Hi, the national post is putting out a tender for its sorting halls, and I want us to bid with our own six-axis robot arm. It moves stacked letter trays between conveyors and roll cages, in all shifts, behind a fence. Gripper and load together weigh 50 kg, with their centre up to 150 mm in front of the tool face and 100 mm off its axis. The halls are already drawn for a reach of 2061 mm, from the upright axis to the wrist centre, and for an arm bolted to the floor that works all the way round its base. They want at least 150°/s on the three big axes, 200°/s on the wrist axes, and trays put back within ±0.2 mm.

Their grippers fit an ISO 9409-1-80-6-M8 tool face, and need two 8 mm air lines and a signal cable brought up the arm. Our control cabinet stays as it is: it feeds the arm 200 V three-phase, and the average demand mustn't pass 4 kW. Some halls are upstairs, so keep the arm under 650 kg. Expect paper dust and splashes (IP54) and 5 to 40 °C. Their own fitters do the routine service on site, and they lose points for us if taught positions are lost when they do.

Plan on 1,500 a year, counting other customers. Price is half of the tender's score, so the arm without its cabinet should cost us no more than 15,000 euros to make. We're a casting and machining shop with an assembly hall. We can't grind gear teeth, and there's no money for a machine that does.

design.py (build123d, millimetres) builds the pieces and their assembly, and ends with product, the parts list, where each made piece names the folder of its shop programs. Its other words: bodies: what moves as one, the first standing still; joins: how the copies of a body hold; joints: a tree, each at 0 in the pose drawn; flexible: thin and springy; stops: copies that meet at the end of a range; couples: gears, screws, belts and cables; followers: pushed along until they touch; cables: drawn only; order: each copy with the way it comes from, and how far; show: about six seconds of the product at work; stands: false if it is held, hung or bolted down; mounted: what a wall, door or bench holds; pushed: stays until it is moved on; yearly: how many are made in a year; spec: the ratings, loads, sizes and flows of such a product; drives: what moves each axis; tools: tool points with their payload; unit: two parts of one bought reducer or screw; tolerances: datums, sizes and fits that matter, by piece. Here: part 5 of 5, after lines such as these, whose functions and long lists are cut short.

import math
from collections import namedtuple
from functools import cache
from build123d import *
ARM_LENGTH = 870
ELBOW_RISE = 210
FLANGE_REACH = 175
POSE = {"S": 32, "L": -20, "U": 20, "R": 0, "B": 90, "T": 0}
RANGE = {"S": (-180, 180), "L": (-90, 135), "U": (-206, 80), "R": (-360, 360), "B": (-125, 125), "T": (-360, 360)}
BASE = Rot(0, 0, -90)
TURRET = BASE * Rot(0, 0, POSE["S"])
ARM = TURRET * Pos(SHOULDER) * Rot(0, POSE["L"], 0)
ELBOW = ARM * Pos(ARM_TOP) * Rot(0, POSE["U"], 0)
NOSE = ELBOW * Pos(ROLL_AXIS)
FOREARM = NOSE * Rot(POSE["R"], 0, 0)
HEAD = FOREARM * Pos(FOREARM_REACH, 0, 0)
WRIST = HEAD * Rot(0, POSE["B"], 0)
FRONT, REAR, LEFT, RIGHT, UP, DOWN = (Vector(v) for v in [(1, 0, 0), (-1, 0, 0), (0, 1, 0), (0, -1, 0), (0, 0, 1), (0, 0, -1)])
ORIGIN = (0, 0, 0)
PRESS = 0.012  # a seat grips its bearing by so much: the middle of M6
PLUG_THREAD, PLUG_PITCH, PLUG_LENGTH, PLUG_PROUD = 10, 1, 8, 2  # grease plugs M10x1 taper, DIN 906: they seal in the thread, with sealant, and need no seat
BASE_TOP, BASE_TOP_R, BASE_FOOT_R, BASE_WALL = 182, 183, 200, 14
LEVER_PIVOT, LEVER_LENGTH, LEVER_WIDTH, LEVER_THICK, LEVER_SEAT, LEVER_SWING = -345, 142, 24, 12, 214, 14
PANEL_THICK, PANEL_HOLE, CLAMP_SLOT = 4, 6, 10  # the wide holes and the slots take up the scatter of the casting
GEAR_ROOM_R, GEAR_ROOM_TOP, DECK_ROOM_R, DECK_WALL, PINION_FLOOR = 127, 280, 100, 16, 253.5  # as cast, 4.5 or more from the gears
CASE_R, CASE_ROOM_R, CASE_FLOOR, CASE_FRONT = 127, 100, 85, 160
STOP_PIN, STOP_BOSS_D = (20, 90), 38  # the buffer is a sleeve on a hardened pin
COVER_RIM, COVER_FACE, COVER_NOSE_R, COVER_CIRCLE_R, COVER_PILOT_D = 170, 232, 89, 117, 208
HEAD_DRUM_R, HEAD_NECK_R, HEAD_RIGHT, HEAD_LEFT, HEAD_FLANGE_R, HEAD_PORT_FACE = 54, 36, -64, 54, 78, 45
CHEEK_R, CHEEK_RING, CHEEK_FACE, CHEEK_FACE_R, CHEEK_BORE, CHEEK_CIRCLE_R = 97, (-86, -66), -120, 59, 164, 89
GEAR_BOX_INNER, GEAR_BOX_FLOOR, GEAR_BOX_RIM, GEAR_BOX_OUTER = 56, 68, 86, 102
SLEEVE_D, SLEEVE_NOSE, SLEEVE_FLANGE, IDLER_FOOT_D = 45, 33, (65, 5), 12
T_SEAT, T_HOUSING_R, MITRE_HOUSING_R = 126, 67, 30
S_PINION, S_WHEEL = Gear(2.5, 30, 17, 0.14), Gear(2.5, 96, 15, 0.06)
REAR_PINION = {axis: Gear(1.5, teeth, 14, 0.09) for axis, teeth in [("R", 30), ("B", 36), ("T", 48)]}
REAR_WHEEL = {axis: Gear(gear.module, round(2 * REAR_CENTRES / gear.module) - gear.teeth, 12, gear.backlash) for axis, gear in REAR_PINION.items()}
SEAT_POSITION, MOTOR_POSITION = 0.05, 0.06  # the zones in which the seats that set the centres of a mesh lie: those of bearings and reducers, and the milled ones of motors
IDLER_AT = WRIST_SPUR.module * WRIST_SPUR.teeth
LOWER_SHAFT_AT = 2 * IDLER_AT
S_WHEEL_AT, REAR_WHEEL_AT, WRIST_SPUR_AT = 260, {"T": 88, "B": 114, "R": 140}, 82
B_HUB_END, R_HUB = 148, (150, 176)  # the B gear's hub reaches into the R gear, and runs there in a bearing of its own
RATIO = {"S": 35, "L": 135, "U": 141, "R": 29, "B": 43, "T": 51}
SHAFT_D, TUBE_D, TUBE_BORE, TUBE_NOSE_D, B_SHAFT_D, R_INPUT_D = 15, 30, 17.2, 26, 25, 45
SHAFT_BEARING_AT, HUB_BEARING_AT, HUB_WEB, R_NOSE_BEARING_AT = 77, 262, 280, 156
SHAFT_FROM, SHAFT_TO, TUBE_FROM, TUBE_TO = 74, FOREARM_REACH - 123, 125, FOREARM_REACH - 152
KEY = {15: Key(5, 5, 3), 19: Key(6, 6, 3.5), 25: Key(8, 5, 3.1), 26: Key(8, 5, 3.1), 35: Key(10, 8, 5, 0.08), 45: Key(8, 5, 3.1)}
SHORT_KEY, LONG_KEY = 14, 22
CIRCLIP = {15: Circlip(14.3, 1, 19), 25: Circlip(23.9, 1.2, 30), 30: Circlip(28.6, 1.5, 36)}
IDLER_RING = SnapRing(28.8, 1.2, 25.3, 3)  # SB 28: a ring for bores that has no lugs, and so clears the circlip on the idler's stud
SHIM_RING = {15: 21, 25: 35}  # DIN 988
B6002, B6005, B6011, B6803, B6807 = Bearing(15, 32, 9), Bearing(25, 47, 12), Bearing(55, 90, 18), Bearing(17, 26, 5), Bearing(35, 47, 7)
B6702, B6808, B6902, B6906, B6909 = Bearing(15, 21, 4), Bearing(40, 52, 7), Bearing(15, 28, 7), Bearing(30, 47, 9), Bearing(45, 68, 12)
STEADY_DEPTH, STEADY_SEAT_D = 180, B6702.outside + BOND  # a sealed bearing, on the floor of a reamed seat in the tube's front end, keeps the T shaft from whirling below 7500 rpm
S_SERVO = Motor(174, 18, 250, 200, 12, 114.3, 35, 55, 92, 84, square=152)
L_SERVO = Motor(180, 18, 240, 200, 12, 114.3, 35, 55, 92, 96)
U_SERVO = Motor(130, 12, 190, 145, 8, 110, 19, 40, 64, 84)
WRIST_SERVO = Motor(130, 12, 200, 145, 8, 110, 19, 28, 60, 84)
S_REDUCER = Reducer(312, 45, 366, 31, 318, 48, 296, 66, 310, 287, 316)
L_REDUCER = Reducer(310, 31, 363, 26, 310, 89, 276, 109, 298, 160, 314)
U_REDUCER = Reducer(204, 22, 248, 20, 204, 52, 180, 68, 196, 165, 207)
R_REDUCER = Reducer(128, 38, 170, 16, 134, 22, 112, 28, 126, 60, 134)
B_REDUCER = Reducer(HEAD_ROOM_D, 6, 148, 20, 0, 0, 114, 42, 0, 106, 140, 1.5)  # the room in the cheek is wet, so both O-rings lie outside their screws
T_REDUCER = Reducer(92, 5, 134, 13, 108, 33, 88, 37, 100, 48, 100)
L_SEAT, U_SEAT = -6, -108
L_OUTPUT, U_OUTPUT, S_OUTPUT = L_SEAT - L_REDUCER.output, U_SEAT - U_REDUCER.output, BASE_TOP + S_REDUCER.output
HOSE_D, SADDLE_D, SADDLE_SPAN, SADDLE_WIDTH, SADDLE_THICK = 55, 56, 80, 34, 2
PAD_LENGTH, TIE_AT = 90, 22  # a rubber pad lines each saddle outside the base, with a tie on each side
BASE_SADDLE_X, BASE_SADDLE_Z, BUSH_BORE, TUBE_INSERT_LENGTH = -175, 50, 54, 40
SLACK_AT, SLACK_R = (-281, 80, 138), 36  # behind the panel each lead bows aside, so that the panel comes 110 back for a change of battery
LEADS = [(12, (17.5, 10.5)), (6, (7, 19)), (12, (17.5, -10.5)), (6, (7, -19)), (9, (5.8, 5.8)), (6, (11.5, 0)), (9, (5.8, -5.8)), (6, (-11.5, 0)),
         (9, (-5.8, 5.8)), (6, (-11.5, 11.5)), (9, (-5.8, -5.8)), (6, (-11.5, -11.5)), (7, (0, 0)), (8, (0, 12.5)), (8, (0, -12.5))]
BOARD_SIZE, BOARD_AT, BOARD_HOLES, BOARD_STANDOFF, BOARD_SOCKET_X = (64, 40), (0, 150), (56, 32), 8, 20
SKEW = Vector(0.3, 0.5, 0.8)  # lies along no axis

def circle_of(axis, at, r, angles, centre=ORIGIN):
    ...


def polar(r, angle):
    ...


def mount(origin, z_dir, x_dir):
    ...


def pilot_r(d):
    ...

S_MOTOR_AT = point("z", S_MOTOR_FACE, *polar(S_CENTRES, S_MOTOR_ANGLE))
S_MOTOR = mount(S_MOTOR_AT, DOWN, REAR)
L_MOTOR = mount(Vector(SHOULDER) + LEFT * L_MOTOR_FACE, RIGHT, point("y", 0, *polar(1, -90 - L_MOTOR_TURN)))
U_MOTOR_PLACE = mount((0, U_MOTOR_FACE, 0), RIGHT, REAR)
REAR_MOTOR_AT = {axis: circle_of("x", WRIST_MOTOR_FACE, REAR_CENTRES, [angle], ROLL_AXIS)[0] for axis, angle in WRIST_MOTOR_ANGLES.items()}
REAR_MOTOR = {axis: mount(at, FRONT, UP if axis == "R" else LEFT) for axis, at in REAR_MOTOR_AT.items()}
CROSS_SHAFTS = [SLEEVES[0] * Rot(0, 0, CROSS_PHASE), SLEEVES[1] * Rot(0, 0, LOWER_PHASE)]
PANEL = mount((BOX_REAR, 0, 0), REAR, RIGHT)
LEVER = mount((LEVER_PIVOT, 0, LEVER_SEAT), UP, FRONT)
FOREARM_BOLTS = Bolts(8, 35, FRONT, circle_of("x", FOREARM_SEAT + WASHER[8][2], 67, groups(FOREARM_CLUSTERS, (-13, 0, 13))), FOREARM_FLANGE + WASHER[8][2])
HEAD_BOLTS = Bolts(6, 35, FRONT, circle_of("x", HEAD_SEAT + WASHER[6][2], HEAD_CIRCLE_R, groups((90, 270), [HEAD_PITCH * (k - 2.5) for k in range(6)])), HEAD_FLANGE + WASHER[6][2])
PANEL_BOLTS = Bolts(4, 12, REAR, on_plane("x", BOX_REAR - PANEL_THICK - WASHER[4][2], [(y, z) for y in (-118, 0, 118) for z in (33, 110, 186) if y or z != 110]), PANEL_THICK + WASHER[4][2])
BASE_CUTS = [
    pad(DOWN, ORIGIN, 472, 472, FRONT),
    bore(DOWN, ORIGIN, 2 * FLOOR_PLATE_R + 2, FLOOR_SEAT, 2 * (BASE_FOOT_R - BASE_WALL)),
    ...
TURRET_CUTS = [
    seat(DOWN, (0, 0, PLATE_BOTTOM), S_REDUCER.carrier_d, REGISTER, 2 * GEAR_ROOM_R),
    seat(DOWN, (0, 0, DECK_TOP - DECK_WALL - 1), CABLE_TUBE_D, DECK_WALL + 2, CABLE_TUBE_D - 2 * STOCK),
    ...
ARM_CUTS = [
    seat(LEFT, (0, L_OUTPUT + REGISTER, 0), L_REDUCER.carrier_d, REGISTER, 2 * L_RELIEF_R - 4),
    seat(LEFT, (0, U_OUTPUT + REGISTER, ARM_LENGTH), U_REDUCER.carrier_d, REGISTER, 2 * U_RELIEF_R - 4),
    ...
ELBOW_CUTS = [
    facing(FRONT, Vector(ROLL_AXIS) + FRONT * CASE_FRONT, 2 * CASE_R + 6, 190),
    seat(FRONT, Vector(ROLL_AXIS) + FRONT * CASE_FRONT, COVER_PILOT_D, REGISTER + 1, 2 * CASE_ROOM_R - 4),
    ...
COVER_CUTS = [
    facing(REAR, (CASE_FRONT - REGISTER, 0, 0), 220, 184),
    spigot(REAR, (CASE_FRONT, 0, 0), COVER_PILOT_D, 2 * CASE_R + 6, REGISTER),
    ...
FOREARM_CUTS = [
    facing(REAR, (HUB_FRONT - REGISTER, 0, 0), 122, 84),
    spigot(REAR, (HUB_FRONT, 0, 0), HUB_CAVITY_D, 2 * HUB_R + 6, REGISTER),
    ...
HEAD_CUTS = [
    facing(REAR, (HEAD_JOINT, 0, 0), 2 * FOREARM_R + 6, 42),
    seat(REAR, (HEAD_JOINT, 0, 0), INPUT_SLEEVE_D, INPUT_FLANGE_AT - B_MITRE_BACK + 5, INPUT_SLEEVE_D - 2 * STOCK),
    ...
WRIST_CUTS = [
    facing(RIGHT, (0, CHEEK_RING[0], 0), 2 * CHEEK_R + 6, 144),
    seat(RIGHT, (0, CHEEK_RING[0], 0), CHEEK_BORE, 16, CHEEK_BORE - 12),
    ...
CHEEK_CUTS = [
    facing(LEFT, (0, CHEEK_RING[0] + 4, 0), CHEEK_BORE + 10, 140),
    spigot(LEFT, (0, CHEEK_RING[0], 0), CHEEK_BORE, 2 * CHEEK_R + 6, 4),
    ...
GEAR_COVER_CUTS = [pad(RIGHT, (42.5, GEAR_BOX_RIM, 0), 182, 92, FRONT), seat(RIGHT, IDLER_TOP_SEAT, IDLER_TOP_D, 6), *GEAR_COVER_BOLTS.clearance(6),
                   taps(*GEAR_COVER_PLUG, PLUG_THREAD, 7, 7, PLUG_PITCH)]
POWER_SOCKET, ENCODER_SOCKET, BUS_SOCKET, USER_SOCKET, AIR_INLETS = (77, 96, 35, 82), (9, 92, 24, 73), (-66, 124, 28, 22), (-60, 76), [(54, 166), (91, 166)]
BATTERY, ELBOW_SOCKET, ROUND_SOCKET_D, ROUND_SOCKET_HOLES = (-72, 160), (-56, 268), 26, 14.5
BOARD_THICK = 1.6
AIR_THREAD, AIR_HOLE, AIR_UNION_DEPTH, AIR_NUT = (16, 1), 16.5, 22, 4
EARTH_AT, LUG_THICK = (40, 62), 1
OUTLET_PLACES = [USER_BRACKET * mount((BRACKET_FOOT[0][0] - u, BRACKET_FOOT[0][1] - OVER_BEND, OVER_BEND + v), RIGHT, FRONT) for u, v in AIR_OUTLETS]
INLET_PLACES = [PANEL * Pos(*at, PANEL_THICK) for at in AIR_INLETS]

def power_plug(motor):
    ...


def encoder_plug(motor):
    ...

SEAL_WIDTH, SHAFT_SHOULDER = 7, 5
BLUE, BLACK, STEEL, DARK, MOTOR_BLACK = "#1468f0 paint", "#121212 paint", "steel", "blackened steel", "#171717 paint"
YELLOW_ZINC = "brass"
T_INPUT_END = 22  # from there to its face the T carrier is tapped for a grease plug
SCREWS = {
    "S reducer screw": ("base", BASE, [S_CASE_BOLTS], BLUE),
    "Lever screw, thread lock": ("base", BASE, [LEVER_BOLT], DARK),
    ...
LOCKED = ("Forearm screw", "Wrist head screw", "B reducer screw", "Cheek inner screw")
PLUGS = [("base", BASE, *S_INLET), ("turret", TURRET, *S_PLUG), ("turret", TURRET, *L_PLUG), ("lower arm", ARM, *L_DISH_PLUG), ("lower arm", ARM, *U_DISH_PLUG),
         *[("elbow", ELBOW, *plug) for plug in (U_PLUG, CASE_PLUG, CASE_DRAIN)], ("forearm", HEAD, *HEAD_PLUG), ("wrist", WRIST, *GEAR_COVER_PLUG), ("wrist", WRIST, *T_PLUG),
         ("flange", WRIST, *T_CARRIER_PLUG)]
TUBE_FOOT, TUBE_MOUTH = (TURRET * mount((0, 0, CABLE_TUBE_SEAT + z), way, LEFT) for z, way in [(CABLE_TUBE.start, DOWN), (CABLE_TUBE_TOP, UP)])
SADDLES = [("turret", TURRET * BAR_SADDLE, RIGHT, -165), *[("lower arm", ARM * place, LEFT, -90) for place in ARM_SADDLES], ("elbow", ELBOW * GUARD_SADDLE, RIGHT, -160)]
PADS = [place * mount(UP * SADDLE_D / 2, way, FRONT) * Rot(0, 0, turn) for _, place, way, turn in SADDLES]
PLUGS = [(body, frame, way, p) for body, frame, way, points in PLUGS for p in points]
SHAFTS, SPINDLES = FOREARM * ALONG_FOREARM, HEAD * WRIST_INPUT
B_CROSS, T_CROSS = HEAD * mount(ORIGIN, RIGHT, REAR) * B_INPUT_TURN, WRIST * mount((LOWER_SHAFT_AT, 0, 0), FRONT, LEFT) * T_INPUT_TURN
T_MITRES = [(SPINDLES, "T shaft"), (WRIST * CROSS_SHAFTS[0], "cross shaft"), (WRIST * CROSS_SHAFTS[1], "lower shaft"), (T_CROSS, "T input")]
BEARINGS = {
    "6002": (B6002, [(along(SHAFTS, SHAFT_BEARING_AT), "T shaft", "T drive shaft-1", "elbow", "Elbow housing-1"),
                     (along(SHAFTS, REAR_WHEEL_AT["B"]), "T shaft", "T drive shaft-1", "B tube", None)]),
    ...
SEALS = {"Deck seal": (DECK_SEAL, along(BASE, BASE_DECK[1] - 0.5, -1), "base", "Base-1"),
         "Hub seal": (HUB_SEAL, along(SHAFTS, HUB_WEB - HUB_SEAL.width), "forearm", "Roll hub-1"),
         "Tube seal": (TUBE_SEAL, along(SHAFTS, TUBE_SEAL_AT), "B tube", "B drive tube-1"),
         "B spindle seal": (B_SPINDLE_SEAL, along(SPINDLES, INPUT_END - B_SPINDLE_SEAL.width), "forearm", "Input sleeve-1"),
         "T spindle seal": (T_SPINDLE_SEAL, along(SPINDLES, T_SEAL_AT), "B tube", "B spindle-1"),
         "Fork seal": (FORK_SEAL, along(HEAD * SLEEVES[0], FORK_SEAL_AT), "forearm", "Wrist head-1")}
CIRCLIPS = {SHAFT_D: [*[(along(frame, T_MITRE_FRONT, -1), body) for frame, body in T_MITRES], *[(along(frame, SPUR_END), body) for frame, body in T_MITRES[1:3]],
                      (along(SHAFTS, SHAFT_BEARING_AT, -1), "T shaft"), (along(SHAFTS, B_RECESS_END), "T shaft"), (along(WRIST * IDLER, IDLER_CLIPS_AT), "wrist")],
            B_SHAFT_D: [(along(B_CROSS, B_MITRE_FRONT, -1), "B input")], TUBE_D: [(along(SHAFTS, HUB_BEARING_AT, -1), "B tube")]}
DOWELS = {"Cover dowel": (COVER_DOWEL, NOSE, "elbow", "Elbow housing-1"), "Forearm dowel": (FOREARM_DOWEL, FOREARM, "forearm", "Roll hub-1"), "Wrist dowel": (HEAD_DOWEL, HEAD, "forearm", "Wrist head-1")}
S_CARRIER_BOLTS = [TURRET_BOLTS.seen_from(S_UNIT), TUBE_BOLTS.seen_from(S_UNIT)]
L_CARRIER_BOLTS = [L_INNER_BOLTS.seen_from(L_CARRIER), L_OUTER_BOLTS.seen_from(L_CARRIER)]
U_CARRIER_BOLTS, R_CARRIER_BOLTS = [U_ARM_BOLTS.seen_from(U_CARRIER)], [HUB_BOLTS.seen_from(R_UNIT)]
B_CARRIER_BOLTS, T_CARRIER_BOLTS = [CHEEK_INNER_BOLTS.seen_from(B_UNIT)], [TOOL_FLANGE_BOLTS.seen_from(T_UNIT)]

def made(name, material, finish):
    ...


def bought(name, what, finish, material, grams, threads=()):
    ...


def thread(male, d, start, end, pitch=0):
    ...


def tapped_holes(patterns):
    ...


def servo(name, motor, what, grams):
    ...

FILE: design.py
def reducer(axis, unit, what, grams, patterns, input_name, finish=BLUE, ports=()):
    what = f"{what}, ratio {RATIO[axis]}:1"
    shaft_d, outside = (unit.carrier_d, unit.seal_d) if unit.body else (unit.flange_d, CHEEK_BORE)
    return {**bought(f"{axis} reducer case", what, finish, "steel", grams[0]), **bought(f"{axis} reducer carrier", what, STEEL, "steel", grams[1], [*tapped_holes(patterns), *ports]),
            **bought(f"{axis} reducer {input_name}", what, STEEL, "steel", grams[2]),
            **bought(f"{axis} oil seal", f"rotary lip seal {shaft_d} x {outside} x {SEAL_WIDTH} NBR", "black rubber", "rubber NBR", round(outside / 4)),
            **{f"{axis} {name}": {"bought": f"ORING {bore_d}x{unit.cord}", "finish": "black rubber", "material": "rubber NBR"} for name, bore_d in [("O-ring", unit.o_ring), ("case O-ring", unit.case_ring)]}}


def inspected(cuts, datums=(), axis=UP, centres=()):
    """The seats of a casting are held to H7. Those of bearings are drawn in the middle of M7. centres: the diameters of the seats along the axis that set a mesh."""
    zones = {round(d): MOTOR_POSITION if d in (S_SERVO.spigot, WRIST_SERVO.spigot) else SEAT_POSITION for d in centres}
    features = [{"at": [round(c, 3) for c in p - cut.way * cut.depth / 2], "d": cut.d, "size": "JS7" if round(cut.d + PRESS, 3) % 1 == 0 else "H7", "ra": 1.6,
                 **({"position": zones[round(cut.d)]} if round(cut.d) in zones and abs(cut.way.dot(axis)) > 0.5 else {})} for cut in cuts if cut.kind in ("seat", "deep") for p in cut.points]
    return {"general": "ISO 2768-mK", **({"datums": [list(p) for p in datums]} if datums else {}), "features": features}


def copies(name, *numbers):
    """The copies of a piece by their numbers; without numbers, all screws of a name, or the only copy."""
    count = sum(len(b.points) for b in SCREWS[name][2]) if name in SCREWS else 1
    return [f"{name}-{n}" for n in numbers or range(1, count + 1)]


def each(*names):
    return [copy for name in names for copy in ([name] if name.rpartition("-")[2].isdigit() or name[0] == "@" else copies(name))]


def where(frame, at=ORIGIN):
    return [round(c, 4) for c in (frame * Pos(at)).position]


def toward(frame, way):
    return [round(c, 6) for c in (frame * Pos(way)).position - frame.position]


def hinge(name, on, moves, frame, way, at=ORIGIN):
    limits = {"range": [end - POSE[name] for end in RANGE[name]]} if name in RANGE else {}
    return {"name": name, "type": "hinge", "on": on, "moves": moves, "at": where(frame, at), "axis": toward(frame, way), **limits}


def put(frame, way, travel, *names):
    return {"put": each(*names), "from": toward(frame, way), "travel": travel}


def put_by(frame, moves, *names):
    return {"put": each(*names), "path": [toward(frame, move) for move in moves]}


def screw_in(name, *numbers):
    _, frame, patterns, _ = SCREWS[name]
    return put(frame, patterns[0].way, patterns[0].length + 2, *copies(name, *numbers))


def group(name, first, *steps):
    return {"group": name, "steps": [{"put": each(*first)}, *steps]}


def bearing_of(name, number):
    return [f"Bearing {name} {side} ring-{number}" for side in ("inner", "outer")]


def motor_of(name, number, parts=("stator", "rotor", "brake", "encoder")):
    return [f"{name} {part}-{number}" for part in parts]


# A cable's point. Where the cable is guided, way is its heading; in a clamp, side is where the first coordinate of the lanes points.
Station = namedtuple("Station", "body frame at way side", defaults=(None, None))


def cable(d, finish, stations, lane=(0, 0)):
    """A cable through stations. Where they are those of the bundle, it keeps to its lane beside them."""
    points, side, through = [Vector(where(s.frame, s.at)) for s in stations], Vector(toward(BASE, LEFT)), []
    steps = [(b - a).normalized() for a, b in zip(points, points[1:])]
    for station, p, before, after in zip(stations, points, steps[:1] + steps, steps + steps[-1:]):
        heading = (Vector(toward(station.frame, station.way)) if station.way else before + after).normalized()
        side = Vector(toward(station.frame, station.side)) if station.side else (side - heading * side.dot(heading)).normalized()
        if any(station is shared for shared in IN_BASE + TO_WRIST):
            p += side * lane[0] + heading.cross(side) * lane[1]
        through.append([station.body, [round(c, 2) for c in p], [round(c, 4) for c in heading]])
    return {"d": d, "finish": finish, "through": through}


def on(body, frame, *points):
    return [Station(body, frame, at) for at in points]


def clamped(body, frame, start, end):
    """Straight through an insert that lies along its frame's z."""
    return [Station(body, frame, (0, 0, z), UP, FRONT) for z in (start, end)]


def crank(start, end):
    """Forward, across and forward again in the connector box, by two quarter circles."""
    out, turn = FRONT * SLACK_R, Vector(0, end.Y - start.Y, end.Z - start.Z).normalized()
    return [Station("base", BASE, at, way) for at, way in [(start, FRONT), (start + out + turn * SLACK_R, turn), (end - out - turn * SLACK_R, turn)]]


def into(body, frame, plug_at, d, side):
    """The last stretch of a cable: it comes from one side, and turns through a quarter circle into a motor's plug."""
    r, side = 3.2 * d, Vector(0, *side).normalized()
    return on(body, frame, *[plug_at + FRONT * (6 + out) + side * (r - aside) for aside, out in (polar(r, a) for a in (90, 45, 0))], plug_at)


def tie(body, frame, angles=range(0, 361, 45)):
    """A cable tie round the harness, which lies along the frame's z."""
    return cable(3, "white plastic", on(body, frame, *circle_of("z", 0, HOSE_D / 2 + 2, angles)))


FIXED = ("stator", "brake", "encoder")
PANEL_WASHERS, HEAD_WASHERS, FOREARM_WASHERS = (copies(name, *range(1, len(bolts.points) + 1)) for name, bolts in [
    ("Panel washer", PANEL_BOLTS), ("Wrist head washer", HEAD_BOLTS), ("Forearm washer", FOREARM_BOLTS)])
BODIES = {
    "base": [],
    "stop lever": each("Stop lever"),
    "turret": each("Turret", "S reducer carrier", "S O-ring", "Cable tube", "Cable bush", "Tube insert", "Harness bar", "L reducer case", "L case O-ring", "L oil seal",
                   *motor_of("S motor", 1, FIXED), *motor_of("L motor", 1, FIXED)),
    "S centre gear": each("S reducer centre gear"),
    "S rotor": each("S motor rotor", "S pinion"),
    "L rotor": each("L motor rotor", "L reducer input gear"),
    "lower arm": each("Lower arm", "L reducer carrier", "L O-ring", "U reducer carrier", "U O-ring", "Lower harness bracket", "Upper harness bracket"),
    "elbow": each("Elbow housing", "U reducer case", "U case O-ring", "U oil seal", *motor_of("U motor", 1, FIXED), *[c for n in (1, 2, 3) for c in motor_of("Wrist motor", n, FIXED)], "Stop pin", "Stop buffer", "Guard arm",
                  "Elbow guard", "Harness guide", "Socket bracket", "User socket-2", *copies("Air union", 3, 4), *copies("Air union nut", 3, 4),
                  "Gear case cover", "R zero block", "Zero hole cap-1", "R reducer case", "R case O-ring", "R oil seal"),
    "U rotor": each("U motor rotor", "U reducer input gear"),
    **{f"{axis} rotor": each(f"Wrist motor rotor-{n}", f"{axis} pinion") for n, axis in enumerate("RBT", 1)},
    "R input": each("R reducer input shaft", "R input key", "R gear"),
    "forearm": each("Forearm", "R reducer carrier", "R O-ring", "Roll hub", "Wrist head", *HEAD_WASHERS, *FOREARM_WASHERS, "Input sleeve", "Port cover", "B reducer case", "B case O-ring"),
    "B tube": each("B drive tube", "B gear", "Tube key", "B spindle", "B spindle key", "B mitre gear", "B shim-1"),
    "T shaft": each("T drive shaft", "T gear", "Shaft key", "T spindle", "T spindle key", "T mitre gear-1"),
    "B input": each("B reducer input shaft", "B input key", "B cross mitre gear", "B shim-2", "B shim-3"),
    "wrist": each("Wrist body", "Round cheek", "B reducer carrier", "B oil seal", "B O-ring", "Bearing sleeve-1", "Bearing sleeve-2", "Idler stud", "Wrist gear cover", "B zero block", "T zero block",
                  "Zero hole cap-2", "T reducer case", "T case O-ring", "T oil seal"),
    **{body: each(f"Cross shaft-{n}", f"Wrist spur gear-{n}", f"T mitre gear-{n + 1}", *copies("Cross shaft key", 2 * n - 1, 2 * n))
       for n, body in enumerate(["cross shaft", "lower shaft"], 1)},
    "idler": each("Idler gear", "Idler snap ring"),
    "T input": each("T reducer input shaft", "T input key", "T mitre gear-4"),
    "flange": each("Tool flange", "T reducer carrier", "T O-ring")}
# All gears but the pinions and the idler are shrunk on and keyed. Each lies between a shoulder or bearing and a circlip, or against a shoulder.
PRESSED = [("S oil seal-1", "S reducer case-1"), ("L oil seal-1", "L reducer case-1"), ("U oil seal-1", "U reducer case-1"), ("R oil seal-1", "R reducer case-1"),
           ("B oil seal-1", "Wrist body-1"), ("T oil seal-1", "T reducer case-1"), ("R gear-1", "R reducer input shaft-1"),
           ("Cable bush-1", "Cable tube-1"), ("Tube insert-1", "Cable tube-1"),
           ("Stop pin-1", "Elbow housing-1"), ("Stop buffer-1", "Stop pin-1"), ("Zero hole cap-1", "R zero block-1"), ("Zero hole cap-2", "T zero block-1"),
           ("B gear-1", "B drive tube-1"), ("T gear-1", "T drive shaft-1"), ("Wrist spur gear-1", "Cross shaft-1"), ("Wrist spur gear-2", "Cross shaft-2"),
           ("B mitre gear-1", "B spindle-1"), ("B cross mitre gear-1", "B reducer input shaft-1"), ("T mitre gear-1", "T spindle-1"),
           ("T mitre gear-2", "Cross shaft-1"), ("T mitre gear-3", "Cross shaft-2"), ("T mitre gear-4", "T reducer input shaft-1")]
BONDED = [("Bearing 6702 outer ring-1", "B drive tube-1"), ("Bearing 6803 outer ring-1", "B spindle-1"), ("Bearing 6902 outer ring-6", "B mitre gear-1"),
          ("Panel gasket-1", "Base-1")]
CLAMPED = [(f"Saddle pad-{n}", f"Saddle-{n}") for n in range(1, len(SADDLES) + 1)]
for screw_name, (screw_body, *_) in SCREWS.items():
    BODIES[screw_body] += copies(screw_name)
for saddle_number, (saddle_body, *_) in enumerate(SADDLES, 1):
    BODIES[saddle_body] += copies("Saddle", saddle_number) + copies("Saddle pad", saddle_number)
for plug_number, (plug_body, *_) in enumerate(PLUGS, 1):
    BODIES[plug_body] += copies("Grease plug", plug_number)
for bearing_name, (_, bearing_places) in BEARINGS.items():
    for bearing_number, (_, inner_body, inner_seat, outer_body, outer_seat) in enumerate(bearing_places, 1):
        inner_ring, outer_ring = bearing_of(bearing_name, bearing_number)
        BODIES[inner_body].append(inner_ring)
        BODIES[outer_body].append(outer_ring)
        PRESSED += [(inner_ring, inner_seat)] * bool(inner_seat) + [(outer_ring, outer_seat)] * bool(outer_seat)
for fitted_name, (*_, fitted_body, fitted_seat) in {**SEALS, **DOWELS}.items():
    BODIES[fitted_body] += copies(fitted_name)
    PRESSED.append((f"{fitted_name}-1", fitted_seat))
for shim_number, (_, shim_body) in enumerate(2 * T_MITRES, 1):
    BODIES[shim_body] += copies("T shim", shim_number)
for clip_size, clip_places in CIRCLIPS.items():
    for clip_number, (_, clip_body) in enumerate(clip_places, 1):
        BODIES[clip_body] += copies(f"Circlip {clip_size}", clip_number)


def t_mitre_steps(n, *key_step):
    """A mitre gear goes on its shaft between its two shims, under its circlip."""
    shaft = T_MITRES[n - 1][0]
    return [put(shaft, DOWN, 22, f"T shim-{n}"), *key_step, put(shaft, DOWN, 22, f"T mitre gear-{n}"), put(shaft, DOWN, 5, f"T shim-{n + len(T_MITRES)}"), put(shaft, DOWN, 5, f"Circlip 15-{n}")]


def cross_drive(n):
    """A cross shaft is built up from its spur gear down; its sleeve slides over the outer rings."""
    shaft = WRIST * CROSS_SHAFTS[n - 1]
    return group(f"cross drive {n}", [f"Cross shaft-{n}"], put(shaft, FRONT, 8, f"Cross shaft key-{2 * n}"), put(shaft, UP, 25, f"Wrist spur gear-{n}"), put(shaft, UP, 5, f"Circlip 15-{n + 4}"),
                 put(shaft, DOWN, 62, *bearing_of("6902", 2 * n)), put(shaft, DOWN, 62, f"Bearing sleeve-{n}"), put(shaft, DOWN, 30, *bearing_of("6902", 2 * n - 1)),
                 *t_mitre_steps(n + 1, put(shaft, FRONT, 8, f"Cross shaft key-{2 * n - 1}")))


def sleeve_steps(n):
    return [put(WRIST, LEFT, 80, f"@cross drive {n}"), screw_in("Sleeve screw", *range(4 * n - 3, 4 * n + 1))]


def saddle_steps(n):
    place = SADDLES[n - 1][1]
    return [put(place, UP, 15, f"Saddle pad-{n}"), put(place, UP, 62, f"Saddle-{n}")]


def wrist_motor_steps(n, axis):
    nose = [put(ELBOW, FRONT, 10, *bearing_of("6902", 7))] * (axis == "R")
    return [group(f"{axis} drive", motor_of("Wrist motor", n), put(ELBOW, FRONT, 26, f"{axis} pinion"), put(ELBOW, FRONT, 80, f"{axis} pinion screw, thread lock"), *nose), put(ELBOW, REAR, 100, f"@{axis} drive")]


ORDER = [
    {"put": each("Base")}, put(BASE, DOWN, 15, "Floor plate"), screw_in("Floor plate screw, thread lock"), put(BASE, UP, 80, "Deck seal"),
    group("S reducer", ["S reducer case", "S reducer carrier", "S reducer centre gear"], put(BASE, UP, 50, "S oil seal"), put(BASE, DOWN, 50, "S case O-ring"),
          put(BASE, DOWN, 200, "Cable tube"), put(BASE, DOWN, 45, "Cable tube screw"), put(BASE, DOWN, 18, "Cable bush-1")),
    put(BASE, UP, 130, "@S reducer"), screw_in("S reducer screw"), put(BASE, UP, 90, "S O-ring"), put(TURRET, UP, 125, "Turret"), screw_in("Turret screw"), put(TURRET, UP, 40, "Tube insert"),
    group("S pinion", ["S pinion"], put(TURRET, UP, 150, *bearing_of("6011", 1))),
    group("S drive", motor_of("S motor", 1), put(TURRET, DOWN, 55, "@S pinion"), put(TURRET, DOWN, 145, "S pinion screw, thread lock")), put(TURRET, UP, 190, "@S drive"), screw_in("S motor screw"),
    group("L reducer", ["L reducer case", "L reducer carrier", "L reducer input gear"], put(TURRET, LEFT, 70, "L case O-ring")),
    put(TURRET, RIGHT, 100, "@L reducer"), put(TURRET, RIGHT, 30, "L oil seal"), screw_in("L reducer screw"), put(TURRET, RIGHT, 8, "L O-ring"),
    put(ARM, RIGHT, 115, "Lower arm"), screw_in("Shoulder inner screw"), screw_in("Shoulder outer screw"),
    put(TURRET, LEFT, 60, *motor_of("L motor", 1)), screw_in("L motor screw, thread lock"),
    group("U reducer", ["U reducer case", "U reducer carrier", "U reducer input gear"], put(ELBOW, LEFT, 60, "U case O-ring")),
    group("elbow", ["Elbow housing"], put(ELBOW, RIGHT, 80, "@U reducer"), put(ELBOW, RIGHT, 26, "U oil seal"), screw_in("U reducer screw"),
          put(ELBOW, RIGHT, 8, "U O-ring"), put(ELBOW, RIGHT, 65, "Stop pin"), put(ELBOW, RIGHT, 30, "Stop buffer"), put(ELBOW, FRONT, 10, "Cover dowel")),
    put(ELBOW, LEFT, 40, "@elbow"), screw_in("Elbow hub screw"), put(ELBOW, LEFT, 45, *motor_of("U motor", 1)), screw_in("U motor screw"),
    group("centre shaft", ["T drive shaft"], put(SHAFTS, DOWN, 52, "Circlip 15-8"), put(SHAFTS, DOWN, 50, *bearing_of("6002", 2)), put(SHAFTS, FRONT, 8, "Shaft key"), put(SHAFTS, DOWN, 42, "T gear"),
          put(SHAFTS, DOWN, 14, *bearing_of("6002", 1)), put(SHAFTS, DOWN, 4, "Circlip 15-7")),
    put(NOSE, FRONT, 90, "@centre shaft"),
    # The B gear goes on hotter than a sealed bearing may get, so its 6808 follows over the tube when it has cooled.
    group("drive tube", ["B drive tube"], put(SHAFTS, FRONT, 8, "Tube key"), put(SHAFTS, DOWN, 26, "B gear"), put(SHAFTS, UP, TUBE_TO - B_HUB_END + 10, *bearing_of("6808", 1)),
          put(SHAFTS, UP, STEADY_DEPTH + 5, *bearing_of("6702", 1)), put(SHAFTS, UP, 6, "Tube seal")),
    group("R reducer", ["R reducer case", "R reducer carrier", "R reducer input shaft"], put(NOSE, REAR, 100, "R case O-ring"), put(NOSE, RIGHT, 8, "R input key")),
    group("nose", ["Gear case cover"], put(NOSE, FRONT, 100, "@R reducer"), put(NOSE, FRONT, 16, "R oil seal"), screw_in("R reducer screw"),
          put(NOSE, REAR, 28, "R gear"), put(NOSE, FRONT, 8, "R O-ring"), put(NOSE, REAR, 770, "@drive tube"), put(NOSE, FRONT, 650, "Circlip 30"), put(NOSE, FRONT, 650, *bearing_of("6906", 1))),
    put(NOSE, FRONT, 800, "@nose"), screw_in("Gear case screw"),
    group("hub", ["Roll hub"], put(NOSE, FRONT, 85, "Hub seal"), put(NOSE, FRONT, 14, "Forearm dowel")), put(NOSE, FRONT, 660, "@hub"), put(NOSE, FRONT, 110, "Roll hub screw"),
    put(NOSE, FRONT, 570, "Forearm"), *[put(NOSE, FRONT, 12, *FOREARM_WASHERS[first::3]) for first in range(3)], screw_in("Forearm screw"),
    # The wrist is built and shimmed on a bench, and slides onto the splines as one unit.
    group("T spindle", ["T spindle"], put(SPINDLES, DOWN, 80, *bearing_of("6803", 1))),
    group("wrist input", ["B spindle"], put(SPINDLES, DOWN, 100, *bearing_of("6807", 1)),
          put(SPINDLES, DOWN, 115, "Input sleeve"), put(SPINDLES, DOWN, 40, *bearing_of("6005", 1)), put(SPINDLES, UP, 30, "B spindle seal"),
          put(SPINDLES, DOWN, 28, "B shim-1"), put(SPINDLES, FRONT, 8, "B spindle key"), put(SPINDLES, DOWN, 28, "B mitre gear"), put(SPINDLES, UP, 160, "@T spindle"), put(SPINDLES, UP, 85, "T spindle seal"),
          put(SPINDLES, DOWN, 30, *bearing_of("6902", 6)), *t_mitre_steps(1, put_by(SPINDLES, [FRONT * 3.5, DOWN * 22], "T spindle key"))),
    cross_drive(1), cross_drive(2),
    group("idler", ["Idler gear"], put(WRIST, LEFT, 14, *bearing_of("6902", 5)), put(WRIST, LEFT, 6, "Idler snap ring"), put(WRIST, RIGHT, 20, "Idler stud"), put(WRIST, LEFT, 10, "Circlip 15-9")),
    group("B reducer", ["B reducer case", "B reducer carrier", "B reducer input shaft"], put(HEAD, LEFT, 48, "B case O-ring"), put(HEAD, LEFT, 40, "B shim-2"),
          put(B_CROSS, FRONT, 8, "B input key"), put(HEAD, LEFT, 40, "B cross mitre gear"), put(HEAD, LEFT, 5, "B shim-3"), put(HEAD, LEFT, 5, "Circlip 25")),
    group("T reducer", ["T reducer case", "T reducer carrier", "T reducer input shaft"], put(WRIST, REAR, 28, "T case O-ring"),
          *t_mitre_steps(4, put(T_CROSS, FRONT, 8, "T input key")), put(WRIST, FRONT, 14, "T oil seal")),
    # The left sleeve goes in before the cheek is screwed down, so that the B reducer's pilots settle in line with the fork's bearing.
    group("wrist", ["Wrist head"], put(HEAD, LEFT, 22, "Fork seal"), put(HEAD, LEFT, 15, *bearing_of("6909", 1)), put(HEAD, REAR, 135, "@wrist input"), put(HEAD, REAR, 45, "Input sleeve screw, thread lock"),
          put(HEAD, REAR, 14, "Wrist dowel"), put(HEAD, FRONT, 12, "Port cover"), screw_in("Port screw"), put(WRIST, FRONT, 185, "Wrist body"), *sleeve_steps(1),
          put(HEAD, RIGHT, 75, "@B reducer"), screw_in("B reducer screw"),
          put(WRIST, RIGHT, 40, "B oil seal"), put(WRIST, RIGHT, 8, "B O-ring"), put(WRIST, RIGHT, 30, "Round cheek"), screw_in("Cheek outer screw"), screw_in("Cheek inner screw"),
          *sleeve_steps(2), put(WRIST, LEFT, 30, "@idler"), put(WRIST, LEFT, 45, "Idler screw, thread lock"), put(WRIST, LEFT, 16, "Wrist gear cover"), screw_in("Gear cover screw"),
          put(WRIST, FRONT, 32, "@T reducer"), screw_in("T reducer screw"), put(WRIST, FRONT, 8, "T O-ring"), put(WRIST, FRONT, 10, "Tool flange"), screw_in("Tool flange screw")),
    put(HEAD, FRONT, 60, "@wrist"),
    *[put_by(HEAD, [FRONT * 40, way * 40], *names[half][first::2]) for names in (HEAD_WASHERS, copies("Wrist head screw")) for way, half in [(UP, slice(6)), (DOWN, slice(6, None))] for first in range(2)],
    *[step for n, axis in enumerate("RBT", 1) for step in wrist_motor_steps(n, axis)], screw_in("Wrist motor screw, thread lock"),
    *[put(frame, way, 14, f"Grease plug-{n}") for n, (_, frame, way, _) in enumerate(PLUGS, 1)],
    put(NOSE, UP, 15, "R zero block"), screw_in("R zero screw"), put(WRIST, REAR, 15, "B zero block"), screw_in("B zero screw"), put(WRIST, RIGHT, 35, "T zero block"), screw_in("T zero screw"),
    put(NOSE, UP, 8, "Zero hole cap-1"), put(WRIST, RIGHT, 8, "Zero hole cap-2"), screw_in("Forearm clip screw"), screw_in("Wrist clip screw"),
    screw_in("Post screw"), put(BASE, UP, 15, "Stop lever"), put(BASE, UP, 18, "Lever bush"), screw_in("Lever screw, thread lock"),
    put(TURRET, UP, 15, "Harness bar"), screw_in("Bar screw, thread lock"), *saddle_steps(1), put(TURRET, UP, 80, "Bar saddle screw, thread lock"),
    put(ARM, RIGHT, 20, "Lower harness bracket", "Upper harness bracket"), screw_in("Arm bracket screw, thread lock"), *saddle_steps(2), *saddle_steps(3), screw_in("Arm saddle screw, thread lock"),
    put(ELBOW, RIGHT, 30, "Guard arm", "Harness guide"), screw_in("Side pad screw, thread lock"), put(ELBOW, FRONT, 15, "Elbow guard"), screw_in("Guard screw, thread lock"),
    *saddle_steps(4), screw_in("Guard saddle screw, thread lock"),
    put(ELBOW, LEFT, 15, "Socket bracket"), screw_in("Socket bracket screw, thread lock"), put(ELBOW, LEFT, 20, "User socket-2"), screw_in("Elbow socket screw"),
    put(ELBOW, DOWN, 24, *copies("Air union", 3, 4)), put(ELBOW, UP, 20, *copies("Air union nut", 3, 4)),
    group("harness clamp", ["Clamp bracket"], put(BASE, UP, 15, "Cable insert"), put(BASE, UP, 60, "Saddle-5"), put(BASE, UP, 70, "Base saddle screw, thread lock")),
    put(BASE, REAR, 230, "@harness clamp"), put(BASE, REAR, 160, "Clamp bracket screw, thread lock"),
    group("panel", ["Connector panel"], put(BASE, REAR, 24, "Power socket", "Encoder socket", "Fieldbus socket", "User socket-1", *copies("Air union", 1, 2)), screw_in("Socket screw"), screw_in("Encoder socket screw"),
          put(BASE, FRONT, 20, *copies("Air union nut", 1, 2)), screw_in("Earth screw"), put(BASE, FRONT, 14, "Earth lug"), put(BASE, FRONT, 14, "Earth nut"),
          put(BASE, FRONT, 20, "Battery pack", *copies("Board spacer", 1, 2, 3, 4)), screw_in("Battery screw"), put(BASE, FRONT, 15, "Battery board"), screw_in("Board screw")),
    put(BASE, REAR, 12, "Panel gasket"), put(BASE, REAR, 40, "@panel"), put(BASE, REAR, 12, *PANEL_WASHERS), screw_in("Panel screw, thread lock")]

# Supply, all from the controller's cabinet except the battery:
#   200 V three-phase from six servo drives: S and L 28 A (85 A peak), U 11 A (28 A), R, B and T 7 A (17 A), by the power socket and each motor's power cable
#     S and L have the six large contacts, which warm by 4 K in a peak of 3 s. U has two small ones a phase, R, B and T one, and the brakes twelve: 27 of 36
#   24 V, 5 A, for the six power-off brakes, by two more cores in each power cable; the cabinet's two-channel stop circuit cuts this rail and the drives
#   5 V, 1.2 A, and a data pair for each absolute encoder, by 24 contacts of the encoder socket and each motor's encoder cable
#   3.6 V, under 1 mA, from the battery pack over the battery board's diodes and fuse into the encoder cables
# Each power cable has an earth core, and a wire from the power socket earths the robot at its own screw. Fuses and breakers are in the cabinet.
# The user's wires and two air lines run from the panel to the elbow. The fieldbus socket stays capped and unwired until that option is ordered.
SLEEVE, JACKET, AIR_HOSE = "#b9b6ac fabric", "black rubber", "#26282c plastic"
ON_BAR, LOW_ON_ARM, HIGH_ON_ARM, BEHIND_GUARD = (clamped(body, place, -PAD_LENGTH / 2 - 1, PAD_LENGTH / 2 + 1) for (body, *_), place in zip(SADDLES, PADS))
IN_BOX = mount((BASE_SADDLE_X, 0, BASE_SADDLE_Z + SADDLE_D / 2), FRONT, LEFT)

# The harness runs through the base and the hollow S axis, in grey sleeves from pad to pad up the lower arm, and in a dark one across the elbow.
# Its loop at the elbow crosses the U axis, and is 690 long between the pads of two saddles, which are never more than 572 apart.
IN_BASE = (clamped("base", BASE * IN_BOX, -24, 24) + [Station("base", BASE, (-56, 0, 42), FRONT), Station("base", BASE, (0, 0, 98), UP)]
           + clamped("turret", TUBE_MOUTH, -TUBE_INSERT_LENGTH, 8))
ON_TURRET = on("turret", TURRET, (-24, 0, 388), (-82, -4, 404))
SLEEVE_RUNS = [on("turret", TURRET, (-130, -10, 402), (-230, -40, 388), (-296, -106, 376), (-292, -192, 376)) + ON_BAR[:1],
               ON_BAR[1:] + on("turret", TURRET, (-75, -246, 400), (10, -276, 428), (108, -298, 468)) + on("lower arm", ARM, (24, -306, 0), (16, -292, 84)) + LOW_ON_ARM[:1],
               LOW_ON_ARM[1:] + HIGH_ON_ARM[:1],
               HIGH_ON_ARM[1:] + on("lower arm", ARM, (-26, -337, 598), (-88, -345, 658), (-122, -351, 725), (-96, -345, 810), (0, -345, ARM_LENGTH))
               + on("elbow", ELBOW, (100, -356, 22), (186, -344, 58)) + BEHIND_GUARD[:1],
               BEHIND_GUARD[1:] + on("elbow", ELBOW, (220, -214, 222), (256, -160, 246), (258, -118, 298), (218, -107, 346)) + [Station("elbow", ELBOW, (160, -108, 362), REAR)]]
IN_SLEEVE = sum(SLEEVE_RUNS, [])
OVER_ELBOW = on("elbow", ELBOW, (127.5, -94.5, 362)) + [Station("elbow", ELBOW, (114, -62, 362), LEFT)] + on("elbow", ELBOW, (115, 0, 362), (116, 68, 362), (84, 130, 360), (10, 150, 350))
POWER_PINS, ENCODER_PINS = ([PANEL * Pos(u + a * width / 5, v + b * tall / 4, -16) for b in (-1, 0, 1) for a in (-1, 1)] for u, v, width, tall in (POWER_SOCKET, ENCODER_SOCKET))
TO_WRIST = ON_TURRET + IN_SLEEVE + OVER_ELBOW
# Each motor's power cable, then its encoder cable: the way from where it leaves the bundle, and the side from which it meets its plug.
MOTOR_LEADS = [
    ("turret", TURRET, S_MOTOR, S_SERVO, ([(-16, 22, 398), (-110, 20, 440), (-205, 70, 470), (-243, 122, 505)], (0, 1)),
     ([(-44, 14, 388), (-150, 24, 440), (-190, 80, 540), (-186, 104, 612)], (0, 1))),
    ("turret", TURRET, L_MOTOR, L_SERVO, ([(18, 44, 380), (34, 110, 396)], (-3, 4)),
     ([(22, 34, 366), (28, 100, 376), (40, 170, 380), (70, 236, 420)], (-3, 4))),
    ("elbow", ELBOW, U_MOTOR_PLACE, U_SERVO, ([(-46, 158, 330), (-74, 168, 270), (-90, 164, 150), (-122, 120, 60)], (-4, -7)),
     ([(-40, 148, 334), (-62, 156, 290), (-68, 156, 200), (-84, 156, 100)], (-7, -4))),
    ("elbow", ELBOW, REAR_MOTOR["R"], WRIST_SERVO, ([(-22, 130, 355), (-30, 60, 358), (-30, -16, 356)], (-1, 0)),
     ([(-66, 150, 328), (-104, 150, 250), (-116, 112, 214), (-116, 47, 210), (-116, -20, 232), (-114, -42, 282)], (-1, 0))),
    ("elbow", ELBOW, REAR_MOTOR["B"], WRIST_SERVO, ([(-20, 168, 340)], (1, 0)), ([(-40, 146, 346), (-92, 142, 332)], (1, 0))),
    ("elbow", ELBOW, REAR_MOTOR["T"], WRIST_SERVO, ([(-34, 160, 336), (-52, 172, 296), (-46, 177, 230)], (1, 0)),
     ([(-44, 146, 336), (-76, 148, 300), (-94, 150, 230)], (1, 0)))]
AIR_WAYS = [[(-12, 170, 334), (-4, 186, 296), (6, 182, 250), (38, 168, 214)], [(-14, 174, 336), (-2, 194, 296), (16, 190, 246), (68, 170, 214)]]
UNION_END = Pos(0, 0, -AIR_UNION_DEPTH)
OPEN_TIE = range(-45, 226, 45)  # where the harness lies on a plate, its tie ends there


def lead(d, finish, start, lane, way):
    """From its socket behind the panel through its slack into the bundle, and on."""
    x, y, z = SLACK_AT
    socket, saddle = start.position, (IN_BOX * Pos(lane)).position
    crest = Vector(x, lane[0] - math.copysign(y, socket.Y), z + lane[1])
    slack = crank(Vector(x - 2 * SLACK_R, socket.Y, socket.Z), crest) + crank(crest, Vector(x + 2 * SLACK_R, saddle.Y, saddle.Z))
    return cable(d, finish, [Station("base", BASE, socket, FRONT), *slack, *IN_BASE, *way], lane)


CABLES = [
    *[cable(HOSE_D, SLEEVE, run) for run in SLEEVE_RUNS], cable(40, "#303236 fabric", IN_SLEEVE[-1:] + OVER_ELBOW),
    tie("elbow", ELBOW * mount((217, -236, 209), (0, 4, 3), (0, 3, -4)), OPEN_TIE), tie("elbow", ELBOW * mount((244, -113, 321), (-5, 1, 6), (6, 0, 5))),
    *[tie("turret", TURRET * mount(b.at, Vector(c.at) - Vector(a.at), (Vector(c.at) - Vector(a.at)).cross(SKEW))) for a, b, c in (SLEEVE_RUNS[0][i:i + 3] for i in (0, 1))],
    *[tie(body, place * mount((0, s * TIE_AT, SADDLE_D / 2), RIGHT, FRONT), OPEN_TIE) for body, place, *_ in SADDLES[:3] for s in (-1, 1)],
    *[lead(d, JACKET, pins[n], lane, TO_WRIST * (body == "elbow") + on(body, frame, *way) + into(body, frame * place, plug_of(motor), d, side))
      for n, (body, frame, place, motor, *leads) in enumerate(MOTOR_LEADS)
      for (d, lane), (way, side), pins, plug_of in zip(LEADS[2 * n:], leads, (POWER_PINS, ENCODER_PINS), (power_plug, encoder_plug))],
    lead(LEADS[-3][0], JACKET, PANEL * Pos(*USER_SOCKET, -12), LEADS[-3][1], TO_WRIST + on("elbow", ELBOW, (-26, 146, 344), (-38, 134, 324), (-16, 124, 312), (20, 124, 300), (47, 125, 277))),
    *[lead(d, AIR_HOSE, inlet * UNION_END, lane, TO_WRIST + on("elbow", ELBOW, *way) + on("elbow", ELBOW * outlet * UNION_END, DOWN * 12, ORIGIN))
      for inlet, outlet, (d, lane), way in zip(INLET_PLACES, OUTLET_PLACES, LEADS[-2:], AIR_WAYS)],
    cable(4, "#b5c227 rubber", on("base", BASE * PANEL, (EARTH_AT[0], EARTH_AT[1] + 24, -3.2), (40, 100, -6), (46, 120, -30), (62, 130, -38), (77, 130, -28), (77, 130, -16))),
    *[cable(3, JACKET, on("base", BASE * PANEL, *points)) for points in [
        [(BATTERY[0] + 20, BATTERY[1], -18), (-46, 160, -34), (-28, 155, -34), (-BOARD_SOCKET_X, BOARD_AT[1], -BOARD_STANDOFF - BOARD_THICK)],
        [(BOARD_SOCKET_X, BOARD_AT[1], -BOARD_STANDOFF - BOARD_THICK), (18, 142, -32), (12, 122, -34), (ENCODER_SOCKET[0], ENCODER_SOCKET[1] + 26, -16)]]]]

RING_GRAMS = {"6909": 65, "6011": 190, "6906": 25, "6807": 15, "6808": 17, "6702": 2, "6902": 8, "6803": 4, "6002": 15}
C3, S_KEY = ("6902", "6803", "6002", "6808"), KEY[S_SERVO.shaft]
AIR_UNION = "push-in bulkhead union for 8 mm air hose, M16x1, with its nut"
product = {
    "name": "Six-axis industrial robot arm, 50 kg payload",
    "yearly": 1500,
    "pieces": {
        **made("Base", "cast iron", BLUE), **made("Turret", "ductile iron", BLUE), **made("Lower arm", "ductile iron", BLUE),
        **{k: v for name in ["Elbow housing", "Gear case cover", "Forearm", "Wrist head", "Wrist body", "Round cheek", "Wrist gear cover"] for k, v in made(name, "aluminium A356", BLUE).items()},
        **made("Roll hub", "aluminium 6061-T6", BLUE), **made("Tool flange", "steel C45", YELLOW_ZINC), **made("Cable tube", "mild steel S235", DARK),
        **made("Lever bush", "steel C45", "zinc steel"), **made("Bearing sleeve", "steel C45", STEEL), **made("Idler stud", "steel C45", STEEL), **made("Input sleeve", "steel C45", STEEL),
        **{k: v for name in ["S pinion", "R pinion", "B pinion", "T pinion", "R gear", "B gear", "T gear", "Wrist spur gear", "Idler gear"] for k, v in made(name, "case-hardening steel 16MnCr5", STEEL).items()},
        **{k: v for name in ["T drive shaft", "B drive tube", "B spindle", "T spindle", "Cross shaft"] for k, v in made(name, "alloy steel 42CrMo4", STEEL).items()},
        **{k: v for name in ["Harness bar", "Lower harness bracket", "Upper harness bracket", "Elbow guard", "Guard arm", "Harness guide", "Socket bracket", "Clamp bracket"]
           for k, v in made(name, "structural steel S355", BLACK).items()},
        **{k: v for name in ["Port cover", "R zero block", "B zero block", "T zero block"] for k, v in made(name, "structural steel S355", BLUE).items()},
        **made("Connector panel", "mild steel S235", "zinc steel"), **made("Floor plate", "mild steel S235", "zinc steel"), **made("Stop lever", "structural steel S355", "zinc steel"), **made("Battery board", "FR4", "green plastic"),
        **servo("S motor", S_SERVO, "AC servo motor 3.7 kW 200 V, 23.5 N m rated, 70 N m peak, 4500 rpm, square body, with 24 V brake 43 N m and absolute encoder", 23000),
        **servo("L motor", L_SERVO, "AC servo motor 3.7 kW 200 V, 23.5 N m rated, 70 N m peak, 4500 rpm, with 24 V brake 43 N m and absolute encoder", 24000),
        **servo("U motor", U_SERVO, "AC servo motor 1.3 kW 200 V, 8.3 N m rated, 23 N m peak, 4500 rpm, with 24 V brake 12 N m and absolute encoder", 9500),
        **servo("Wrist motor", WRIST_SERVO, "AC servo motor 0.9 kW 200 V, 5.4 N m rated, 14 N m peak, 4500 rpm, with 24 V brake 9 N m and absolute encoder", 7500),
        **reducer("S", S_REDUCER, "hollow two-stage cycloidal reducer 2000 N m with angular-contact main bearings", (11500, 38000, 6500), S_CARRIER_BOLTS, "centre gear"),
        **reducer("L", L_REDUCER, "two-stage cycloidal reducer 4400 N m with angular-contact main bearings", (18000, 47000, 1100), L_CARRIER_BOLTS, "input gear"),
        **reducer("U", U_REDUCER, "two-stage cycloidal reducer 1100 N m with angular-contact main bearings", (5500, 11700, 400), U_CARRIER_BOLTS, "input gear"),
        **reducer("R", R_REDUCER, "hollow cycloidal reducer 400 N m with angular-contact main bearings for a tilting moment of 1600 N m, 3200 N m peak", (2400, 3700, 650), R_CARRIER_BOLTS, "input shaft"),
        **reducer("B", B_REDUCER, "flat cycloidal reducer 350 N m with cross-roller bearing", (1700, 2400, 200), B_CARRIER_BOLTS, "input shaft", STEEL),
        **reducer("T", T_REDUCER, "flat cycloidal reducer 200 N m with cross-roller bearing", (1450, 1400, 75), T_CARRIER_BOLTS, "input shaft",
                  ports=[thread(False, PLUG_THREAD, UP * T_REDUCER.output, UP * T_INPUT_END, PLUG_PITCH)]),
        **bought("B mitre gear", "hardened ground mitre gear, module 2, 26 teeth, bore 25 with keyway, recessed for a bearing", STEEL, "case-hardening steel 16MnCr5", 210),
        **bought("B cross mitre gear", "hardened ground mitre gear, module 2, 26 teeth, bore 25 with keyway", STEEL, "case-hardening steel 16MnCr5", 190),
        **bought("T mitre gear", "hardened ground mitre gear, module 2, 20 teeth, bore 15 with keyway", STEEL, "case-hardening steel 16MnCr5", 70),
        **{k: v for name, d, length in [("R input key", R_INPUT_D, LONG_KEY), ("Tube key", TUBE_NOSE_D, LONG_KEY), ("B spindle key", B_SHAFT_D, LONG_KEY), ("B input key", B_SHAFT_D, LONG_KEY),
                                         ("Shaft key", SHAFT_D, LONG_KEY), *[(f"{on_what} key", SHAFT_D, SHORT_KEY) for on_what in ("T spindle", "Cross shaft", "T input")]]
           for k, v in bought(name, f"parallel key DIN 6885 {KEY[d].width}x{KEY[d].height}x{length}", STEEL, "steel C45", round(KEY[d].width * KEY[d].height * length / 140)).items()},
        **{k: v for name, d in [("B shim", B_SHAFT_D), ("T shim", SHAFT_D)] for k, v in bought(name, f"shim ring DIN 988 {d}x{SHIM_RING[d]}, 0.2 to 0.8 as measured, the two at a gear 1.0 together", STEEL, "spring steel", round(d * d / 350, 1)).items()},
        **{f"Circlip {d}": {"bought": f"circlip DIN 471 {d}x{clip.thick}", "finish": DARK, "material": "spring steel", "grams": round(d * d / 300, 1), "flexible": True} for d, clip in CIRCLIP.items()},
        "Idler snap ring": {"bought": f"snap ring for bores SB {B6902.outside}x{IDLER_RING.thick}", "finish": DARK, "material": "spring steel", "grams": 1.4, "flexible": True},
        **{k: v for name, (size, *_) in SEALS.items() for k, v in bought(name, "rotary lip seal {} x {} x {} NBR".format(*size), "black rubber", "rubber NBR", round(size.outside * size.width / 28)).items()},
        **{name: bought(name, f"hardened diamond locating pin {pin.d}x{pin.length}, with a press shank", STEEL, "bearing steel 100Cr6", round(pin.d * pin.d * pin.length / 180))[name] if pin.diamond
           else {"bought": f"ISO2338 {pin.d}x{pin.length}"} for name, (pin, *_) in DOWELS.items()},
        **bought("Panel washer", "washer ISO 7089 M4", "zinc steel", "steel", 0.3),
        **bought("Wrist head washer", "hardened washer ISO 7092 M6", BLUE, "steel", 1), **bought("Forearm washer", "hardened washer ISO 7092 M8", BLUE, "steel", 2),
        **bought("Cable insert", "slit rubber clamp insert 56 for 15 cables", "black rubber", "rubber NBR", 90),
        **bought("Saddle pad", "slit rubber clamp insert 56 x 90 for 11 cables", "#141414 rubber", "rubber NBR", 210),
        **bought("Tube insert", "slit rubber clamp insert 60 x 40 for 15 cables", "black rubber", "rubber NBR", 100),
        **bought("Zero hole cap", "push-in cap for a hole of 6, with slotted head", BLUE, "HDPE", 1),
        **bought("Saddle", "two-hole pipe saddle 56", "zinc steel", "steel DC01", 90),
        **bought("Grease plug", "taper screw plug DIN 906 M10x1, coated with thread sealant", BLUE, "steel", 4, [thread(True, PLUG_THREAD, UP * PLUG_PROUD, UP * (PLUG_PROUD - PLUG_LENGTH), PLUG_PITCH)]),
        **bought("Stop pin", "hardened dowel pin ISO 8734 {}x{}".format(*STOP_PIN), STEEL, "bearing steel 100Cr6", 220), **bought("Stop buffer", "polyurethane buffer sleeve 20x28x28", "black rubber", "TPU", 10),
        **bought("Power socket", "heavy-duty bulkhead socket, size 16B, 500 V, keyed, with earth, 6 contacts 100 A for 5 s and 40 A steady, 36 contacts 25 A for 5 s and 10 A steady", "#b4b8bc paint", "aluminium A380", 320),
        **bought("Encoder socket", "heavy-duty bulkhead socket, size 16A, 25 contacts 50 V 10 A, keyed", "#b4b8bc paint", "aluminium A380", 170),
        **bought("Fieldbus socket", "fieldbus bulkhead socket with cap", "black plastic", "PA6-GF30", 40),
        **bought("User socket", "round flange socket, 24 poles, with cap", "black plastic", "PA6-GF30", 45),
        **bought("Air union", AIR_UNION, "nickel", "brass C360", 34, [thread(True, AIR_THREAD[0], ORIGIN, DOWN * AIR_UNION_DEPTH, AIR_THREAD[1])]),
        **bought("Air union nut", AIR_UNION, "nickel", "brass C360", 4, [thread(False, AIR_THREAD[0], ORIGIN, UP * AIR_NUT, AIR_THREAD[1])]),
        **bought("Earth lug", "ring cable lug M6 for 6 mm2", "nickel", "copper", 3), "Earth nut": {"bought": "ISO7040 M6", "finish": "zinc steel"},
        **bought("Cable bush", "slit rubber cable bush 54 x 60", "black rubber", "rubber NBR", 20),
        **bought("Panel gasket", "self-adhesive closed-cell rubber gasket 228 x 145, 4 wide, 3.5 thick and pressed to 2.5", "black rubber", "rubber NBR", 3),
        **bought("Battery pack", "lithium primary battery pack 3.6 V 5 Ah in a holder, with fuse and plug", "white plastic", "ABS", 55),
        **bought("Board spacer", "hexagon spacer M3x8, male and female", "brass", "brass C360", 2, [thread(True, 3, ORIGIN, DOWN * PANEL_THICK), thread(False, 3, UP * BOARD_STANDOFF, UP * 2)]),
        **{f"Bearing {name} {side} ring": bought(name, "sealed ball bearing {} {}x{}x{}".format(name, *size) + ", clearance C3" * (name in C3), STEEL, "bearing steel 100Cr6", RING_GRAMS[name])[name] if name in RING_GRAMS else {"bought": f"BEARING {name}"}
           for name, (size, _) in BEARINGS.items() for side in ("inner", "outer")},
        **{name: {"bought": f"ISO4762 M{patterns[0].size}x{patterns[0].length}" + " thread lock" * (name in LOCKED), "finish": finish} for name, (_, _, patterns, finish) in SCREWS.items()}},
    # Datums: the face on which a casting seats, and its register.
    "tolerances": {
        **{name: inspected(cuts) for name, cuts in [("Base", BASE_CUTS), ("Lower arm", ARM_CUTS), ("Forearm", FOREARM_CUTS), ("Round cheek", CHEEK_CUTS), ("Wrist gear cover", GEAR_COVER_CUTS)]},
        "S pinion": {"general": "ISO 2768-mK", "features": [{"at": [S_SERVO.shaft / 2 + 1, s * (S_KEY.width + S_KEY.play) / 2, S_SERVO.shaft_length / 2], "place": 0.04} for s in (-1, 1)]},
        "Wrist head": inspected([cut for cut in HEAD_CUTS if cut.kind == "seat"]),
        "Turret": inspected(TURRET_CUTS, [(GEAR_ROOM_R + 15, 0, S_OUTPUT), (S_REDUCER.carrier_d / 2, 0, S_OUTPUT - 2)], UP, [S_SERVO.spigot, B6011.outside]),
        "Elbow housing": inspected(ELBOW_CUTS, [(CASE_FRONT, 0, ELBOW_RISE + COVER_CIRCLE_R), (CASE_FRONT - 3, 0, ELBOW_RISE + COVER_PILOT_D / 2)], FRONT, [WRIST_SERVO.spigot, B6002.outside]),
        "Gear case cover": inspected(COVER_CUTS, [(CASE_FRONT, 0, COVER_CIRCLE_R), (CASE_FRONT - 2, 0, pilot_r(COVER_PILOT_D))], FRONT, [R_REDUCER.pilot_d, B6902.outside]),
        "Wrist body": inspected(WRIST_CUTS, [(IDLER_AT, GEAR_BOX_RIM, 40), (-SLEEVE_D / 2, GEAR_BOX_FLOOR - 6, 0)], LEFT, [SLEEVE_D, IDLER_FOOT_D])},
    "bodies": BODIES,
    "joins": [[a, b, how] for how, pairs in [("press", PRESSED), ("glue", BONDED), ("clamp", CLAMPED)] for a, b in pairs],
    "joints": [
        hinge("S", "base", "turret", TURRET, UP, (0, 0, BASE_TOP)), hinge("L", "turret", "lower arm", ARM, LEFT, (0, L_SEAT - 40, 0)), hinge("U", "lower arm", "elbow", ELBOW, LEFT, (0, U_SEAT - 20, 0)),
        hinge("R", "elbow", "forearm", NOSE, FRONT, (COVER_FACE, 0, 0)), hinge("B", "forearm", "wrist", HEAD, LEFT), hinge("T", "wrist", "flange", WRIST, FRONT, (T_SEAT + 15, 0, 0)),
        {**hinge("stop lever", "base", "stop lever", BASE * LEVER, UP), "range": [-LEVER_SWING, LEVER_SWING]},
        hinge("S centre gear", "turret", "S centre gear", TURRET, UP, (0, 0, S_WHEEL_AT)), hinge("S rotor", "turret", "S rotor", TURRET, UP, S_MOTOR_AT),
        hinge("L rotor", "turret", "L rotor", TURRET, LEFT, L_MOTOR.position), hinge("U rotor", "elbow", "U rotor", ELBOW, LEFT, U_MOTOR_PLACE.position),
        *[hinge(f"{axis} rotor", "elbow", f"{axis} rotor", ELBOW, FRONT, at) for axis, at in REAR_MOTOR_AT.items()],
        hinge("R input", "elbow", "R input", NOSE, FRONT, (COVER_FACE, 0, 0)),
        hinge("B tube", "forearm", "B tube", FOREARM, FRONT, (HUB_BEARING_AT, 0, 0)), hinge("T shaft", "forearm", "T shaft", FOREARM, FRONT, (SHAFT_FROM, 0, 0)),
        hinge("B input", "forearm", "B input", HEAD, LEFT, (0, HEAD_RIGHT, 0)),
        *[hinge(body, "wrist", body, WRIST, LEFT, (x, GEAR_BOX_FLOOR, 0)) for body, x in [("cross shaft", 0), ("idler", IDLER_AT), ("lower shaft", LOWER_SHAFT_AT)]],
        hinge("T input", "wrist", "T input", WRIST, FRONT, (T_SEAT, 0, 0))],

    "couples": [
        *[{"follows": follows, "drive": axis, "ratio": ratio, "between": each(f"{axis} reducer {name}", f"{axis} reducer carrier"), "unit": True}
          for axis, follows, name, ratio in [("S", "S centre gear", "centre gear", RATIO["S"]), ("L", "L rotor", "input gear", RATIO["L"]), ("U", "U rotor", "input gear", -RATIO["U"]),
                                             ("R", "R input", "input shaft", -RATIO["R"]), ("B", "B input", "input shaft", -RATIO["B"]), ("T", "T input", "input shaft", -RATIO["T"])]],
        *[{"follows": follows, "drive": drive, "ratio": ratio, "between": each(*between)} for follows, drive, ratio, *between in [
            ("S rotor", "S centre gear", -S_WHEEL.teeth / S_PINION.teeth, "S pinion", "S reducer centre gear"),
            *[(f"{axis} rotor", drive, -REAR_WHEEL[axis].teeth / REAR_PINION[axis].teeth, f"{axis} pinion", f"{axis} gear") for axis, drive in [("R", "R input"), ("B", "B tube"), ("T", "T shaft")]],
            ("B tube", "B input", -1, "B mitre gear", "B cross mitre gear"), ("lower shaft", "T input", -1, "T mitre gear-3", "T mitre gear-4"),
            ("idler", "lower shaft", -1, "Idler gear", "Wrist spur gear-2"), ("cross shaft", "idler", -1, "Wrist spur gear-1", "Idler gear"),
            ("T shaft", "cross shaft", 1, "T mitre gear-1", "T mitre gear-2")]]],
    "followers": [{"joint": "stop lever", "between": each("Stop lever", "Turret"), "pushed": True}],
    "stops": [{"joint": "stop lever", "at": s * LEVER_SWING, "between": each("Stop lever", "Base")} for s in (-1, 1)],
    # Torques are the motor's times the ratio at 70 to 86% efficiency, held to the reducer's rating and at the peak to 2.5 times that. T turns with R as well as with B
    "drives": [{"joint": axis, "by": motor_of(name, n, ("stator", "rotor")), "rated": rated, "peak": peak, "speed": speed, "brake": True, **({"with": coupled} if coupled else {})}
               for axis, name, n, rated, peak, speed, coupled in [("S", "S motor", 1, 2000, 4900, 180, ""), ("L", "L motor", 1, 2700, 8000, 178, ""), ("U", "U motor", 1, 1000, 2700, 178, ""),
                                                                  ("R", "Wrist motor", 1, 350, 900, 250, ""), ("B", "Wrist motor", 2, 340, 850, 250, "R"), ("T", "Wrist motor", 3, 200, 500, 360, "B")]],
    "tools": [{"on": "Tool flange-1", "at": where(WRIST, (FLANGE_REACH, 0, 0)), "payload_kg": 50}],
    "cables": CABLES,
    "order": ORDER,
    "show": [{"move": {"S": -50, "L": 55, "U": -15, "B": -40}, "seconds": 1.3}, {"move": {"L": 70, "U": -5, "B": -65, "T": 90}, "seconds": 0.6},
             {"move": {"S": -20, "L": 15, "U": -35, "R": 90, "B": -50, "T": 0}, "seconds": 1.1}, {"move": {"S": 80, "L": 50, "U": -20, "R": 0, "B": -30, "T": -200}, "seconds": 1.4},
             {"move": {"S": 40, "L": 10, "U": -45, "R": -90, "B": -150, "T": 180}, "seconds": 1.3}, {"move": {"S": 0, "L": 0, "U": 0, "R": 0, "B": 0, "T": 0}, "seconds": 1.1}],
    "stands": False,
    "mounted": ["Base-1"],
    # IP54 is meant for the motors, sockets, grease rooms and the base's cable room, and is to be tested
    "spec": {"grams": 550000, "volts": 200, "watts": 4000, "ip": 54, "mates": [["Tool flange-1", "PCD 80"]]}}
